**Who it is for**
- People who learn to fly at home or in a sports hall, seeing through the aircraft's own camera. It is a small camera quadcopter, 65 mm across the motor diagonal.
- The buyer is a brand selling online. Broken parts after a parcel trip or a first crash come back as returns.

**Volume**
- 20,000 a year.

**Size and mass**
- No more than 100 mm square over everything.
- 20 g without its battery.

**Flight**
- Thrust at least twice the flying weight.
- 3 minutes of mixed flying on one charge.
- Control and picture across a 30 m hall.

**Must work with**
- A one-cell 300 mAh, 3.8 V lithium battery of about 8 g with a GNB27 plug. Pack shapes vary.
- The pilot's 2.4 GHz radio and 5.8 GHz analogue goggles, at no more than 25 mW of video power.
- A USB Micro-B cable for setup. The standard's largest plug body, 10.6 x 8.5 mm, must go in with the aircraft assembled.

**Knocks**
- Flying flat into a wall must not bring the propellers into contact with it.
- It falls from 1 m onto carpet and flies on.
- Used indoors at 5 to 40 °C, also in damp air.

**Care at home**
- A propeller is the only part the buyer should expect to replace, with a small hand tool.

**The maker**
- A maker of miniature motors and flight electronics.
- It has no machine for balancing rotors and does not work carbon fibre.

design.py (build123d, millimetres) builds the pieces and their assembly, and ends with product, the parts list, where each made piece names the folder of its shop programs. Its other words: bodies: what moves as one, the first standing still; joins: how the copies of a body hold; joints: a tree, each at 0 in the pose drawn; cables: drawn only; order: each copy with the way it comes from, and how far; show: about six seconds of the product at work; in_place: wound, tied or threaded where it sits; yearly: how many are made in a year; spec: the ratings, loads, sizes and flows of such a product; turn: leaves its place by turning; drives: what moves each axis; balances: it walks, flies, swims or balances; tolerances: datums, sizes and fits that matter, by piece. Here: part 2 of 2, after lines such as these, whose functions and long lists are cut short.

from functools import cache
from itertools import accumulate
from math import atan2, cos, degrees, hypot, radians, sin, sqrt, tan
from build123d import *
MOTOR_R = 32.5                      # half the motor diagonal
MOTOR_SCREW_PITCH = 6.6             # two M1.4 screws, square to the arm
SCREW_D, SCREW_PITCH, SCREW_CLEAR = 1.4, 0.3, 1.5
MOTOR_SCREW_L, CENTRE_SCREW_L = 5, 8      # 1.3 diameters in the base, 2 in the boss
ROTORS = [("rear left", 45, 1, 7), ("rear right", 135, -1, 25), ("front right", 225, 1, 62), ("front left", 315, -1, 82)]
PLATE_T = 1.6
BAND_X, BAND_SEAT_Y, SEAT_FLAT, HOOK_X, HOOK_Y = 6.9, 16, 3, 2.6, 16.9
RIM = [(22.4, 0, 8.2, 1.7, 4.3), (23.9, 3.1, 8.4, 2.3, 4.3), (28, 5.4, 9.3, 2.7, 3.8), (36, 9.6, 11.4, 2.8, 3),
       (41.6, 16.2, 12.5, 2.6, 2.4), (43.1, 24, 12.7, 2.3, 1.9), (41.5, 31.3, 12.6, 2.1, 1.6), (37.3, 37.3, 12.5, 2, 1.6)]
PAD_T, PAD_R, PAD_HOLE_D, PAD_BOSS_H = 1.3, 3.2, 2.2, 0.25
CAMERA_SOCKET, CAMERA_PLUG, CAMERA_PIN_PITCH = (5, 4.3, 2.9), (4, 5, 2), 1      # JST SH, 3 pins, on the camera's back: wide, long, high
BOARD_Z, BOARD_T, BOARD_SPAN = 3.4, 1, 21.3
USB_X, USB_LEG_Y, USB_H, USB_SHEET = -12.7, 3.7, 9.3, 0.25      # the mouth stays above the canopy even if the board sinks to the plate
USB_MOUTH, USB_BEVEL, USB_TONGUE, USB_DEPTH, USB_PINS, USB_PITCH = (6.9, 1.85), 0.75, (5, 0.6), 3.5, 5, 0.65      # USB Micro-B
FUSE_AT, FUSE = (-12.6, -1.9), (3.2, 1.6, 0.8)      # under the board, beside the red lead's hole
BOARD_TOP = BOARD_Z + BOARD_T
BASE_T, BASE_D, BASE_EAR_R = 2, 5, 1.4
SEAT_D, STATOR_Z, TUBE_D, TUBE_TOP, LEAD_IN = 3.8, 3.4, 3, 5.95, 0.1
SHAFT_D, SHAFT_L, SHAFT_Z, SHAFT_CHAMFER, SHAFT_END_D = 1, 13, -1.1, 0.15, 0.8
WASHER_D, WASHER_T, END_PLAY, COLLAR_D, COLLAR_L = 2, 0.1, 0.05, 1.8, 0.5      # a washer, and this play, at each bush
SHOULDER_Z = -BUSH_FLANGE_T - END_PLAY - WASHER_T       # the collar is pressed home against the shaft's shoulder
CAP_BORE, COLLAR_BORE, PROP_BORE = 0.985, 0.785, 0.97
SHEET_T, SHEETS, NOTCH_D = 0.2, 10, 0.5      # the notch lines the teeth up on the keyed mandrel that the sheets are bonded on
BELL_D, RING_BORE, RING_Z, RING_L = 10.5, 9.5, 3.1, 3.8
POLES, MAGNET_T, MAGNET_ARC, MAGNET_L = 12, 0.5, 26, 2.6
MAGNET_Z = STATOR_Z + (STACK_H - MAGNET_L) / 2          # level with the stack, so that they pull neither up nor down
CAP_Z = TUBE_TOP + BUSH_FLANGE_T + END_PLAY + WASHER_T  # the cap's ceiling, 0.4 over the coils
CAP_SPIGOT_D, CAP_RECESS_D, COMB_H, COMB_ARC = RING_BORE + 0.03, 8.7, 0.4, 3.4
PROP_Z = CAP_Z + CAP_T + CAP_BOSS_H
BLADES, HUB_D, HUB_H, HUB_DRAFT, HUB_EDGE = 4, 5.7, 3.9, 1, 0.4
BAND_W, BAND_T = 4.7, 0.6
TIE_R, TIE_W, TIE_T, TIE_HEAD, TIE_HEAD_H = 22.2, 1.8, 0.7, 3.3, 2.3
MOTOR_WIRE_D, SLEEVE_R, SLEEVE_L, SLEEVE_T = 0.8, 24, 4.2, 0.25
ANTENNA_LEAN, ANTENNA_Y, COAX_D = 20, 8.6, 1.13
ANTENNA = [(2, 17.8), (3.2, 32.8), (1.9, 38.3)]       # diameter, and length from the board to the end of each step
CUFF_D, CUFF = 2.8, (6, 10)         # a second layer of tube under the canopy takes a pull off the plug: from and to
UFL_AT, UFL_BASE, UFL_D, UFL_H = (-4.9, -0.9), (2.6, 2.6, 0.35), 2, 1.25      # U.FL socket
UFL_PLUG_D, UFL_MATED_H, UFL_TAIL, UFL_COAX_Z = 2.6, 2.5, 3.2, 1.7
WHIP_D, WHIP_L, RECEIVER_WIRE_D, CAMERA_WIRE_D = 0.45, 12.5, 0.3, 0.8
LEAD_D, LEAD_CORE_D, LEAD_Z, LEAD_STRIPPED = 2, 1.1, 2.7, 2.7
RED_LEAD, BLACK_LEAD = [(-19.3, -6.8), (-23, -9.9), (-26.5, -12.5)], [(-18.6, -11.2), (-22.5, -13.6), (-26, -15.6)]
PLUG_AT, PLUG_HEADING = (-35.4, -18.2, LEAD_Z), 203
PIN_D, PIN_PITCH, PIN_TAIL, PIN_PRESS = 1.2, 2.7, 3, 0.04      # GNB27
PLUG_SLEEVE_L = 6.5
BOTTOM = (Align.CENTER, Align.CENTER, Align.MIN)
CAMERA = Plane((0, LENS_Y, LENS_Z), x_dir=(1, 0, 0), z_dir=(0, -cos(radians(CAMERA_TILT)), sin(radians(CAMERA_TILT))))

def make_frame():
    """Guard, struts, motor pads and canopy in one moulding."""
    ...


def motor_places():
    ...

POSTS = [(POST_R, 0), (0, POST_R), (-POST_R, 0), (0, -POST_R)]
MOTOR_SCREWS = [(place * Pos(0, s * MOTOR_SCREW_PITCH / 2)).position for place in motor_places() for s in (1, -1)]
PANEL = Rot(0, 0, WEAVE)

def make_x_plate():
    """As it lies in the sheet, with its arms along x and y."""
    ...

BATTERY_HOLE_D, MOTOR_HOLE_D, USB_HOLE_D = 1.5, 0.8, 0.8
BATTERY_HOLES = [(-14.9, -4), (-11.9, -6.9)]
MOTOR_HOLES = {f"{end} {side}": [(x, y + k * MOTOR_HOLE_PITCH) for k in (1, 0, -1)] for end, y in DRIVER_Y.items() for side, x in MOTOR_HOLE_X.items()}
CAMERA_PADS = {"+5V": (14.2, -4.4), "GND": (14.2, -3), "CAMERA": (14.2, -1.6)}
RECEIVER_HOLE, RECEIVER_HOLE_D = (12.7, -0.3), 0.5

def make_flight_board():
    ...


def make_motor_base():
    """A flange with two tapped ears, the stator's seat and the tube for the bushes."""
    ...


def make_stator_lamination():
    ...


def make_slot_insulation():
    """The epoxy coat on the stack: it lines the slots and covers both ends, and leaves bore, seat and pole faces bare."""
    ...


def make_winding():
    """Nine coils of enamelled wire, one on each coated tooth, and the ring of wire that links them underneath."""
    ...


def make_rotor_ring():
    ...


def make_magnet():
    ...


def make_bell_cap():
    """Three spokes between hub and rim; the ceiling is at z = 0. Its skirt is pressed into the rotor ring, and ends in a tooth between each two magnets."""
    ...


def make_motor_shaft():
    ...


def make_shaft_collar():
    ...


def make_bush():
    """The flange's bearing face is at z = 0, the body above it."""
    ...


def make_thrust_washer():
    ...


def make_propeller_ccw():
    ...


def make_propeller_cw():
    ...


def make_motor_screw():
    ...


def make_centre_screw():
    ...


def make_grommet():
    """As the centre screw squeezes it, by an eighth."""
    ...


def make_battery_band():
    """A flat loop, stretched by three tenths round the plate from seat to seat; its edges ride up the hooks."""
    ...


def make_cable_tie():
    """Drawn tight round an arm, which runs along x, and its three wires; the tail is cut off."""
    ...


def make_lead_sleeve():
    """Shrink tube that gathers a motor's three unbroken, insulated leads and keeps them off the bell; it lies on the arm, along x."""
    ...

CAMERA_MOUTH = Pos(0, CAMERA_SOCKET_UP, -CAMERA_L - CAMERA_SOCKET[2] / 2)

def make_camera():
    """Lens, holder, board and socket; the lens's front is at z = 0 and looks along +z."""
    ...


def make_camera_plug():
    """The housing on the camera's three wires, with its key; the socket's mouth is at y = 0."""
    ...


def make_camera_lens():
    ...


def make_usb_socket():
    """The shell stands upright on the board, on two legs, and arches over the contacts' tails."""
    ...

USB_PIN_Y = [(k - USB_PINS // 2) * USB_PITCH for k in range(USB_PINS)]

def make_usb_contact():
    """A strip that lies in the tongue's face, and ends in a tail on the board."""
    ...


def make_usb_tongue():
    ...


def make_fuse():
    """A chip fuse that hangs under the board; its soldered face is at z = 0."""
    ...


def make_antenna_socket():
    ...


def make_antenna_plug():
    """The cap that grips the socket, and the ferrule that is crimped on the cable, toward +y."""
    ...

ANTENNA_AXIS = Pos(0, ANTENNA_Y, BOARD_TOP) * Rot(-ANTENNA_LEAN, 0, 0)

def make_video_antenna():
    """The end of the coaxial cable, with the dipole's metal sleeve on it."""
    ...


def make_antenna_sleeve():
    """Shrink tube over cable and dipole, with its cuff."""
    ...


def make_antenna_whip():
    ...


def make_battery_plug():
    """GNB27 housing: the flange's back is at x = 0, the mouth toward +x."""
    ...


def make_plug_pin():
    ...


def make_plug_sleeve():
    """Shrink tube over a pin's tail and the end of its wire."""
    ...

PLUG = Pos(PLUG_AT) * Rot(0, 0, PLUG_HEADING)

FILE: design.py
def battery_lead(hole, bends, side):
    """20 AWG silicone wire from a hole of the board to a pin of the plug; its tinned end is bent up into the hole."""
    start = Vector(*hole, LEAD_Z)
    out = (Vector(*bends[0], LEAD_Z) - start).normalized()
    mouth, shoulder, tail = ((PLUG * Pos(x, side * PIN_PITCH / 2)).position for x in (-PLUG_SLEEVE_L, -PIN_TAIL - 0.9, -PIN_TAIL))
    along = (tail - mouth).normalized()
    with BuildPart() as lead:
        with BuildLine() as path:
            Spline(start + out * LEAD_STRIPPED, *[(x, y, LEAD_Z) for x, y in bends[1:]], mouth, tangents=(out, along))
            Line(mouth, shoulder)
        with BuildSketch(Plane(start + out * LEAD_STRIPPED, z_dir=out)):
            Circle(LEAD_D / 2)
        sweep(path=path.wire())
        for foot, heading, length in ((start, out, LEAD_STRIPPED), (shoulder, along, 0.9)):
            with Locations(Plane(foot, z_dir=heading)):
                Cylinder(LEAD_CORE_D / 2, length, align=BOTTOM)
        with Locations(start - Vector(0, 0, 0.7)):
            Cylinder(BATTERY_HOLE_D / 2 - 0.05, BOARD_TOP - LEAD_Z + 1, align=BOTTOM)
    return lead.part


def make_red_lead():
    return battery_lead(BATTERY_HOLES[0], RED_LEAD, -1)


def make_black_lead():
    return battery_lead(BATTERY_HOLES[1], BLACK_LEAD, 1)



WHIP_FOOT = ANTENNA_AXIS * Pos(0, 0, ANTENNA[-1][1])
WHIP_TIP = (WHIP_FOOT * Pos(0, -WHIP_D / 2, WHIP_L)).position
RIM_FRONT = max(RIM, key=lambda row: row[0])
TILT = degrees(atan2(WHIP_TIP.Z - RIM_FRONT[2], WHIP_TIP.Y + RIM_FRONT[0]))
TURNED_OVER = Rot(TILT, 0, 0) * Rot(0, 180, 0)
POSE = Pos(0, 0, -(TURNED_OVER * Pos(WHIP_TIP)).position.Z) * TURNED_OVER


def spot(*point):
    return [round(v, 3) for v in (POSE * Pos(*point)).position]


def way(*direction):
    return [round(v, 5) for v in (TURNED_OVER * Pos(Vector(*direction).normalized())).position]


ARMS = [POSE * Rot(0, 0, angle) for _, angle, _, _ in ROTORS]
STATORS = [POSE * place * Pos(0, 0, PLATE_T) for place in motor_places()]
BELLS = [place * Rot(0, 0, blades - angle) for place, (_, angle, _, blades) in zip(STATORS, ROTORS)]
FLIP = Rot(180, 0, 0)

if __name__ == "__main__":
    frame, x_plate, flight_board = make_frame(), make_x_plate(), make_flight_board()
    motor_base, lamination, winding, bush = make_motor_base(), make_stator_lamination(), make_winding(), make_bush()
    ring, magnet, cap, shaft = make_rotor_ring(), make_magnet(), make_bell_cap(), make_motor_shaft()
    insulation, collar, washer = make_slot_insulation(), make_shaft_collar(), make_thrust_washer()
    propeller_ccw, propeller_cw = make_propeller_ccw(), make_propeller_cw()
    motor_screw, centre_screw, grommet = make_motor_screw(), make_centre_screw(), make_grommet()
    band, tie, lead_sleeve = make_battery_band(), make_cable_tie(), make_lead_sleeve()
    camera, lens, camera_plug = make_camera(), make_camera_lens(), make_camera_plug()
    antenna, antenna_sleeve, whip = make_video_antenna(), make_antenna_sleeve(), make_antenna_whip()
    antenna_socket, antenna_plug = make_antenna_socket(), make_antenna_plug()
    plug, pin, plug_sleeve = make_battery_plug(), make_plug_pin(), make_plug_sleeve()
    red_lead, black_lead = make_red_lead(), make_black_lead()
    usb_socket, usb_tongue, usb_contact, fuse = make_usb_socket(), make_usb_tongue(), make_usb_contact(), make_fuse()
    assembly = Compound(children=[
        POSE * frame,  # Frame-1
        POSE * PANEL.inverse() * x_plate,  # X plate-1
        POSE * Pos(0, 0, BOARD_Z) * flight_board,  # Flight board-1
        *[POSE * Pos(x, y, PLATE_T) * grommet for x, y in POSTS],  # Grommet
        *[POSE * Pos(x, y) * FLIP * centre_screw for x, y in POSTS],  # Centre screw
        *[POSE * Pos(p.X, p.Y, -PAD_T - PAD_BOSS_H) * FLIP * motor_screw for p in MOTOR_SCREWS],  # Motor screw
        *[place * motor_base for place in STATORS],  # Motor base
        *[place * end * bush for place in STATORS for end in (Pos(0, 0, 0), Pos(0, 0, TUBE_TOP) * FLIP)],  # Bush
        *[place * Pos(0, 0, STATOR_Z + k * SHEET_T) * lamination for place in STATORS for k in range(SHEETS)],  # Stator lamination
        *[place * Pos(0, 0, STATOR_Z) * insulation for place in STATORS],  # Slot insulation
        *[place * Pos(0, 0, STATOR_Z) * winding for place in STATORS],  # Winding
        *[place * Pos(0, 0, RING_Z) * ring for place in BELLS],  # Rotor ring
        *[place * Rot(0, 0, k * 360 / POLES) * Pos(0, 0, MAGNET_Z) * magnet for place in BELLS for k in range(POLES)],  # Magnet
        *[place * Pos(0, 0, CAP_Z) * cap for place in BELLS],  # Bell cap
        *[place * Pos(0, 0, SHAFT_Z) * shaft for place in BELLS],  # Motor shaft
        *[place * Pos(0, 0, z) * washer for place in BELLS for z in (SHOULDER_Z, CAP_Z - WASHER_T)],  # Thrust washer
        *[place * Pos(0, 0, SHOULDER_Z - COLLAR_L) * collar for place in BELLS],  # Shaft collar
        *[place * Pos(0, 0, PROP_Z) * propeller_ccw for place in BELLS[0::2]],  # Propeller CCW
        *[place * Pos(0, 0, PROP_Z) * propeller_cw for place in BELLS[1::2]],  # Propeller CW
        *[POSE * Pos(s * BAND_X, 0) * band for s in (1, -1)],  # Battery band
        *[arm * Pos(TIE_R, 0) * tie for arm in ARMS],  # Cable tie
        *[arm * Pos(SLEEVE_R, 0, PLATE_T) * lead_sleeve for arm in ARMS],  # Lead sleeve
        POSE * CAMERA.location * camera,  # Camera-1
        POSE * CAMERA.location * lens,  # Camera lens-1
        POSE * CAMERA.location * CAMERA_MOUTH * camera_plug,  # Camera plug-1
        POSE * Pos(*UFL_AT, BOARD_TOP) * antenna_socket,  # Antenna socket-1
        POSE * Pos(*UFL_AT, BOARD_TOP) * antenna_plug,  # Antenna plug-1
        POSE * ANTENNA_AXIS * antenna,  # Video antenna-1
        POSE * ANTENNA_AXIS * antenna_sleeve,  # Antenna sleeve-1
        POSE * WHIP_FOOT * whip,  # Antenna whip-1
        POSE * Pos(USB_X, 0, BOARD_TOP) * usb_socket,  # USB socket-1
        POSE * Pos(USB_X, 0, BOARD_TOP) * usb_tongue,  # USB tongue-1
        *[POSE * Pos(USB_X, y, BOARD_TOP) * usb_contact for y in USB_PIN_Y],  # USB contact
        POSE * Pos(*FUSE_AT, BOARD_Z) * fuse,  # Fuse-1
        POSE * red_lead,  # Red lead-1
        POSE * black_lead,  # Black lead-1
        POSE * PLUG * plug,  # Battery plug-1
        *[POSE * PLUG * Pos(0, s * PIN_PITCH / 2) * pin for s in (-1, 1)],  # Plug pin
        POSE * PLUG * Pos(0, -PIN_PITCH / 2) * plug_sleeve,  # Red sleeve-1
        POSE * PLUG * Pos(0, PIN_PITCH / 2) * plug_sleeve,  # Black sleeve-1
    ])


# ---------------------------------------------------------------- the product

UP, DOWN = way(0, 0, 1), way(0, 0, -1)
PLUG_WAY = way(cos(radians(PLUG_HEADING)), sin(radians(PLUG_HEADING)), 0)
MOTORS = range(1, len(ROTORS) + 1)


def copies(piece, each, motor):
    """The copies of a piece that belong to one motor."""
    return [f"{piece}-{(motor - 1) * each + k + 1}" for k in range(each)]


def every(piece, count):
    return [f"{piece}-{k + 1}" for k in range(count)]


def propeller_of(motor):
    return f"Propeller {'CCW' if ROTORS[motor - 1][2] > 0 else 'CW'}-{(motor + 1) // 2}"


def rotor_name(motor):
    return f"{ROTORS[motor - 1][0]} rotor"


def motor_joins(m):
    base, ring, cap, shaft, coat = (f"{piece}-{m}" for piece in ("Motor base", "Rotor ring", "Bell cap", "Motor shaft", "Slot insulation"))
    sheets = copies("Stator lamination", SHEETS, m)
    return [*[[bush, base, "press"] for bush in copies("Bush", 2, m)],
            *[[sheet, base, "glue"] for sheet in sheets], [coat, sheets[-1], "glue"], [f"Winding-{m}", coat, "tie"],
            *[[magnet, ring, "glue"] for magnet in copies("Magnet", POLES, m)],
            [cap, ring, "press"], [shaft, cap, "press"], [f"Shaft collar-{m}", shaft, "press"], [propeller_of(m), shaft, "press"]]


def motor_steps(m):
    """Stator and bell are built aside, and closed by the collar."""
    (lower, upper), (under_washer, over_washer) = copies("Bush", 2, m), copies("Thrust washer", 2, m)
    first, *sheets = copies("Stator lamination", SHEETS, m)
    return [{"group": f"stator {m}", "steps": [
                {"put": [first]},
                *[{"put": [sheet], "from": UP, "travel": 3} for sheet in sheets],
                {"put": [f"Slot insulation-{m}"], "in_place": "poured"},
                {"put": [f"Winding-{m}"], "in_place": "wound"}]},
            {"group": f"bell {m}", "steps": [
                {"put": [f"Bell cap-{m}"]},
                # a hollow ram takes the shaft by its shoulder and lands on the cap's ceiling: the ram's depth sets the end play, not the shaft's sawn length
                {"put": [f"Motor shaft-{m}"], "from": DOWN, "travel": 8},
                {"put": [f"Rotor ring-{m}"], "from": DOWN, "travel": 14},
                *[{"put": [magnet], "from": DOWN, "travel": 10} for magnet in copies("Magnet", POLES, m)],
                {"put": [over_washer], "from": DOWN, "travel": 9}]},
            {"group": f"motor {m}", "steps": [
                {"put": [f"Motor base-{m}"]},
                {"put": [lower], "from": DOWN, "travel": 4},
                {"put": [upper], "from": UP, "travel": 4},
                {"put": [f"@stator {m}"], "from": UP, "travel": 5},
                {"put": [f"@bell {m}"], "from": UP, "travel": 10},
                {"put": [under_washer], "from": DOWN, "travel": 3},
                {"put": [f"Shaft collar-{m}"], "from": DOWN, "travel": 3}]}]


def motor_wires(m):
    """Three phases, each in one length: from under the winding, through sleeve and tie, over the board's edge and down into its holes."""
    name, angle, _, _ = ROTORS[m - 1]
    turn = lambda *p: tuple(Vector(*p).rotate(Axis.Z, angle))
    inward, z = way(*turn(-1, 0, 0)), PLATE_T + SLEEVE_T + MOTOR_WIRE_D / 2
    holes = sorted((Vector(*hole).rotate(Axis.Z, -angle) for hole in MOTOR_HOLES[name]), key=lambda hole: hole.Y)
    return [{"d": MOTOR_WIRE_D, "finish": "black rubber", "through": [
        ["frame", spot(*turn(MOTOR_R - 2.7, k * 0.9, PLATE_T + STATOR_Z - 0.6)), way(*turn(-0.6, 0, -1))],
        ["frame", spot(*turn(SLEEVE_R + SLEEVE_L - 1, k * 0.9, z)), inward],
        ["frame", spot(*turn(TIE_R - TIE_W / 2, k * 0.9, z - 0.1)), inward],
        ["frame", spot(*turn(hole.X / 2 + 8.6, 0.7 * hole.Y + 0.3 * k, BOARD_TOP + 1.7)), way(*turn(-1, 0.1 * hole.Y, 0.15))],
        ["frame", spot(*turn(hole.X, hole.Y, BOARD_TOP)), way(*turn(-0.5, 0, -1))]]} for k, hole in zip((-1, 0, 1), holes)]


def receiver_wire():
    """A quarter wave at 2.4 GHz, tucked between the board and the left band."""
    x, y = RECEIVER_HOLE
    z = PLATE_T + BAND_T + RECEIVER_WIRE_D / 2
    return {"d": RECEIVER_WIRE_D, "finish": "black plastic", "through": [
        ["frame", spot(x, y, BOARD_Z), way(-0.5, -0.5, -1)],
        ["frame", spot(10.9, -4, z), way(-0.3, -1, 0)],
        ["frame", spot(9.2, -7, z), way(-1, 0, 0)],
        ["frame", spot(7.8, -4.5, z), way(0, 1, 0)],
        ["frame", spot(7.8, 15, z), way(0, 1, 0)]]}


def camera_wire(k, net, colour):
    """From the plug, round a loop behind the camera that lets the board be lowered, to its pad."""
    x, y = CAMERA_PADS[net]
    start = (CAMERA.location * CAMERA_MOUTH * Pos(k * CAMERA_PIN_PITCH, 0)).position
    return {"d": CAMERA_WIRE_D, "finish": f"{colour} plastic", "through": [
        ["frame", spot(*start), way(*-CAMERA.y_dir)],
        ["frame", spot(0.8 + k, 4.5, 7.8), way(0.5, 1, 0)],
        ["frame", spot(3.2 + k, 8.6, 11.5), way(0.2, 0, 1)],
        ["frame", spot(4.4 + 0.9 * k, 6.4, 14), way(0.2, -1, -0.2)],
        ["frame", spot(9, 1.2 + 1.2 * k, 8.6), way(1, -0.8, -0.3)],
        ["frame", spot(x, y, BOARD_TOP), way(0.3, -0.3, -1)]]}


def antenna_cable():
    """From the plug's ferrule, with slack, up into the cuff."""
    x, y = UFL_AT
    return {"d": COAX_D, "finish": "black plastic", "through": [
        ["frame", spot(x, y + UFL_TAIL, BOARD_TOP + UFL_COAX_Z), way(0, 1, 0)],
        ["frame", spot(x + 1.2, ANTENNA_Y - 1.2, BOARD_TOP + 2.2), way(0.6, 1, 0.2)],
        ["frame", spot(*(ANTENNA_AXIS * Pos(0, 0, CUFF[0])).position), way(*Plane(ANTENNA_AXIS).z_dir)]]}


SCREW_THREAD = lambda length, pitch: [{"male": True, "d": SCREW_D, "pitch": pitch, "from": [0, 0, 0], "to": [0, 0, -length]}]
CAMERA_UNIT = "FPV camera 1/3 inch CMOS, 160 degrees, 5 V 0.5 W"
ANTENNA_UNIT = "5.8 GHz sleeve dipole antenna on 1.13 coaxial cable with U.FL plug"
USB_UNIT = "USB Micro-B socket, upright, 9.3 high, 5 pins"
PLUG_UNIT = "GNB27 battery plug, 2 pins, 20 A"

product = {
    "name": "65 mm FPV quadcopter",
    "yearly": 20000,
    "balances": True,
    "pieces": {
        "Frame": {"folder": "frame", "material": "PC-ABS", "finish": "#1e1e20 plastic"},
        "X plate": {"folder": "x_plate", "material": "FR4", "finish": "#323236 plastic"},
        "Flight board": {"folder": "flight_board", "material": "FR4", "finish": "black plastic"},
        # Such propellers are mostly polycarbonate; the shop moulds that only from 1 mm, and it would craze at the hub's press, so they are nylon
        "Propeller CCW": {"folder": "propeller_ccw", "material": "PA6", "finish": "#f8603c plastic"},
        "Propeller CW": {"folder": "propeller_cw", "material": "PA6", "finish": "#f8603c plastic"},
        "Motor base": {"folder": "motor_base", "material": "aluminium 6061-T6", "finish": "black anodised",
                       "threads": [{"male": False, "d": SCREW_D, "pitch": SCREW_PITCH, "from": [0, s * MOTOR_SCREW_PITCH / 2, 0], "to": [0, s * MOTOR_SCREW_PITCH / 2, BASE_T]} for s in (1, -1)]},
        "Stator lamination": {"folder": "stator_lamination", "material": "electrical steel M270-35A", "finish": "steel"},
        "Rotor ring": {"folder": "rotor_ring", "material": "free-cutting steel 11SMnPb30", "finish": "blackened steel"},
        "Bell cap": {"folder": "bell_cap", "material": "aluminium 6061-T6", "finish": "black anodised"},
        "Motor shaft": {"folder": "motor_shaft", "material": "stainless steel 420", "finish": "stainless steel"},
        "Shaft collar": {"folder": "shaft_collar", "material": "brass C260", "finish": "brass"},
        "Slot insulation": {"bought": "epoxy resin for coating stator slots, class F, 0.08 thick", "material": "epoxy resin", "finish": "#26282a plastic", "grams": 0.02},
        "Winding": {"bought": "enamelled copper wire 0.18 mm, class H, three-phase winding of nine coils of 12 turns in delta, 4 A", "material": "copper", "finish": "copper", "grams": 0.2},
        "Magnet": {"bought": "neodymium arc magnet N52H (120 C) 9.5 x 8.5 x 2.6, 26 degrees", "material": "neodymium", "finish": "nickel", "grams": 0.02},
        "Bush": {"bought": "sintered bronze flanged bush 1 x 2 x 2.1", "material": "sintered bronze", "finish": "bronze", "grams": 0.04},
        "Thrust washer": {"bought": "hardened steel shim washer 1 x 2 x 0.1", "material": "spring steel", "finish": "steel", "grams": 0.002},
        # The motor screws pass through the frame's PC-ABS, which adhesives craze: they go in dry, and hold by a fused nylon patch on the last 2 mm
        "Motor screw": {"bought": "pan head screw M1.4 x 5, cross recess, with nylon patch", "material": "steel", "finish": "blackened steel", "grams": 0.085, "threads": SCREW_THREAD(MOTOR_SCREW_L, SCREW_PITCH)},
        "Centre screw": {"bought": "pan head thread-forming screw 1.4 x 8, cross recess", "material": "steel", "finish": "blackened steel", "grams": 0.11, "threads": SCREW_THREAD(CENTRE_SCREW_L, -0.45)},
        "Grommet": {"bought": "silicone damping grommet 4.2 x 4.1 for a 1 mm board", "material": "silicone", "finish": "black rubber", "grams": 0.04},
        "Battery band": {"bought": "silicone rubber band, 26 long laid flat, 5.3 x 0.7", "material": "silicone", "finish": "#29292c rubber", "grams": 0.22},
        "Cable tie": {"bought": "cable tie 1.8 x 60, nylon", "material": "PA6", "finish": "black plastic", "grams": 0.05},
        "Lead sleeve": {"bought": "heat-shrink tube 2.4 x 5", "material": "rubber", "finish": "black rubber", "grams": 0.02},
        "Camera": {"bought": CAMERA_UNIT, "material": "ABS", "finish": "black plastic", "grams": 1.08},
        "Camera lens": {"bought": CAMERA_UNIT, "material": "glass", "finish": "clear", "grams": 0.02},
        "Camera plug": {"bought": "JST SH plug, 3 pins, with crimped 30 AWG leads", "material": "PA6", "finish": "white plastic", "grams": 0.04},
        "Antenna socket": {"bought": "U.FL socket, surface mount", "material": "phosphor bronze", "finish": "gold", "grams": 0.02},
        "Antenna plug": {"bought": ANTENNA_UNIT, "material": "phosphor bronze", "finish": "gold", "grams": 0.05},
        "Video antenna": {"bought": ANTENNA_UNIT, "material": "copper", "finish": "silver", "grams": 0.3},
        "Antenna sleeve": {"bought": ANTENNA_UNIT, "material": "rubber", "finish": "black rubber", "grams": 0.1},
        "Antenna whip": {"bought": ANTENNA_UNIT, "material": "copper", "finish": "silver", "grams": 0.01},
        "USB socket": {"bought": USB_UNIT, "material": "stainless steel 304", "finish": "nickel", "grams": 0.29},
        "USB tongue": {"bought": USB_UNIT, "material": "PA6", "finish": "black plastic", "grams": 0.09},
        "USB contact": {"bought": USB_UNIT, "material": "phosphor bronze", "finish": "gold", "grams": 0.004},
        "Fuse": {"bought": "chip fuse 1206, 20 A", "material": "FR4", "finish": "white plastic", "grams": 0.01},
        "Battery plug": {"bought": PLUG_UNIT, "material": "PA6", "finish": "black plastic", "grams": 0.2},
        "Plug pin": {"bought": PLUG_UNIT, "material": "brass C360", "finish": "gold", "grams": 0.1},
        "Red lead": {"bought": "silicone-insulated copper wire 20 AWG, red, 16 A", "material": "copper", "finish": "#e03038 plastic", "grams": 0.2},
        "Black lead": {"bought": "silicone-insulated copper wire 20 AWG, black, 16 A", "material": "copper", "finish": "#1c1c1e plastic", "grams": 0.2},
        "Red sleeve": {"bought": "heat-shrink tube 2.4 x 6.5, red", "material": "rubber", "finish": "#c8403c plastic", "grams": 0.02},
        "Black sleeve": {"bought": "heat-shrink tube 2.4 x 6.5, black", "material": "rubber", "finish": "black rubber", "grams": 0.02},
    },
    "bodies": {"frame": ["Frame-1"], **{rotor_name(m): [*(f"{piece}-{m}" for piece in ("Motor shaft", "Bell cap", "Rotor ring", "Shaft collar")),
                                                        *copies("Thrust washer", 2, m), *copies("Magnet", POLES, m), propeller_of(m)] for m in MOTORS}},
    "joins": [*[join for m in MOTORS for join in motor_joins(m)],
              ["Camera-1", "Frame-1", "snap"], ["Camera plug-1", "Camera-1", "press"], ["Antenna sleeve-1", "Frame-1", "clamp"],
              *[[grommet, "Flight board-1", "snap"] for grommet in every("Grommet", 4)],
              ["Antenna socket-1", "Flight board-1", "solder"], ["Antenna plug-1", "Antenna socket-1", "press"],
              *[[part, "Flight board-1", "solder"] for part in ["USB socket-1", "Fuse-1", *every("USB contact", USB_PINS)]],
              ["USB tongue-1", "USB socket-1", "crimp"], *[[pin, "Battery plug-1", "press"] for pin in every("Plug pin", 2)],
              *[[lead, end, "solder"] for lead, pin in (("Red lead-1", "Plug pin-1"), ("Black lead-1", "Plug pin-2")) for end in (pin, "Flight board-1")],
              # the bands hold by their own stretch
              *[[tie, "X plate-1", "tie"] for tie in every("Cable tie", 4) + every("Battery band", 2)]],
    "joints": [{"name": rotor_name(m), "type": "hinge", "on": "frame", "moves": rotor_name(m), "axis": UP,
                "at": spot(*(motor_places()[m - 1] * Pos(0, 0, PLATE_T + TUBE_TOP / 2)).position)} for m in MOTORS],
    # 12 turns give 19,000 rpm/V, so 0.5 mN m/A: 2.4 A lasting, 4 A peak; 55,000 rpm with the propeller
    "drives": [{"joint": rotor_name(m), "by": [f"Winding-{m}", f"Rotor ring-{m}"], "rated": 0.0012, "peak": 0.002, "speed": 330000} for m in MOTORS],
    # Rails. VBAT: the cell (not fitted) through the GNB27 plug and two 20 AWG leads, 3.3 to 4.35 V, 16 A at full throttle.
    #   +5V: step-up converter from VBAT, or USB, 0.6 A. +3V3: regulator from +5V, 0.3 A.
    # Motors: each has an EFM8 controller and three complementary bridges (5 A) on VBAT, and three 28 AWG wires (4 A peak);
    #   they are the motor's own leads, without a splice, and are soldered into the board's holes before it is fitted;
    #   the controller senses the idle phase and brakes electrically, so there is no encoder and no brake.
    # Camera: +5V, ground and video by a plug and three wires, which are soldered to the board before it is fitted;
    #   the video goes through the text overlay chip to the 5.8 GHz transmitter, and by a U.FL plug to its antenna.
    # Gyro, cell voltage divider and 2.4 GHz receiver are on the board and feed the processor; the receiver has a wire antenna.
    # Stop: the radio's disarm switch or loss of signal turns all bridges off; the plug is the only isolator.
    # Fuse: 20 A, on the board between the red lead and VBAT. The cell has no protection of its own: the divider warns the pilot, and it is charged outside.
    "cables": [*[wire for m in MOTORS for wire in motor_wires(m)],
               camera_wire(1, "CAMERA", "yellow"), camera_wire(0, "GND", "black"), camera_wire(-1, "+5V", "red"), receiver_wire(), antenna_cable()],
    "order": [
        *[step for m in MOTORS for step in motor_steps(m)],
        {"group": "board", "steps": [{"put": ["Flight board-1"]}, {"put": ["USB socket-1", "USB tongue-1", *every("USB contact", USB_PINS)], "from": UP, "travel": 3},
                                     {"put": ["Fuse-1"], "from": DOWN, "travel": 3},
                                     {"put": ["Antenna socket-1"], "from": UP, "travel": 3}, {"put": ["Antenna plug-1"], "from": UP, "travel": 3},
                                     *[{"put": [f"Grommet-{k + 1}"], "from": way(x, y, 0), "travel": 5} for k, (x, y) in enumerate(POSTS)],
                                     {"put": ["Red lead-1"], "from": DOWN, "travel": 4}, {"put": ["Black lead-1"], "from": DOWN, "travel": 4},
                                     {"put": ["Battery plug-1", *every("Plug pin", 2)], "from": PLUG_WAY, "travel": 8},
                                     {"put": ["Red sleeve-1", "Black sleeve-1"], "in_place": "threaded"}]},
        # the bands are stretched over the plate
        {"group": "plate", "steps": [{"put": ["X plate-1"]}, {"put": every("Battery band", 2), "in_place": "wound"}]},
        {"put": ["Frame-1"]},
        {"put": ["Camera-1", "Camera lens-1"], "path": [[4.8 * v for v in way(*-CAMERA.z_dir)], [25 * v for v in DOWN]]},
        # the board hangs under the canopy on the camera's wires while their plug goes in
        {"put": ["Camera plug-1"], "from": way(*-CAMERA.y_dir), "travel": 18},
        {"put": ["@board"], "from": DOWN, "travel": 15},
        # the antenna, on its limp cable, is led through the wide part of the hatch and pushed back into the slot
        {"put": ["Video antenna-1", "Antenna sleeve-1", "Antenna whip-1"], "path": [[4 * v for v in way(0, -1, 0)], [25 * v for v in way(*Plane(ANTENNA_AXIS).z_dir)]]},
        {"put": ["@plate"], "turn": {"at": spot(0, 0, 0), "axis": UP, "angle": 25}, "from": DOWN, "travel": 10},
        {"put": every("Centre screw", 4), "from": DOWN, "travel": 10},
        *[{"put": [f"@motor {m}"], "from": UP, "travel": 16} for m in MOTORS],
        {"put": every("Motor screw", 8), "from": DOWN, "travel": 6},
        {"put": every("Lead sleeve", 4), "in_place": "threaded"},
        {"put": every("Cable tie", 4), "in_place": "tied"},
        # each shaft is backed from below, through its pad, while its propeller is pressed on
        {"put": [propeller_of(m) for m in MOTORS], "from": UP, "travel": 6}],
    "show": [{"move": {rotor_name(m): ROTORS[m - 1][2] * 720 for m in MOTORS}, "seconds": 2},
             {"move": {rotor_name(m): ROTORS[m - 1][2] * 2520 for m in MOTORS}, "seconds": 2, "steady": True},
             {"move": {rotor_name(m): ROTORS[m - 1][2] * 4320 for m in MOTORS}, "seconds": 2, "steady": True}],
    # Press fits alone hold ring and propellers, and the base's length sets the rotor's end play
    "tolerances": {"Bell cap": {"features": [{"at": [CAP_SPIGOT_D / 2, 0, 0], "size": "js7", "ra": 0.8}]},
                   "Rotor ring": {"features": [{"at": [RING_BORE / 2, 0, RING_L / 2], "size": "JS7", "ra": 0.8}]},
                   **{f"Propeller {hand}": {"features": [{"at": [PROP_BORE / 2, 0, HUB_H / 2], "size": "JS7"}]} for hand in ("CCW", "CW")},
                   "Motor base": {"general": "ISO 2768-fK"}},
    "spec": {"grams": 20, "volts": 3.8},
}
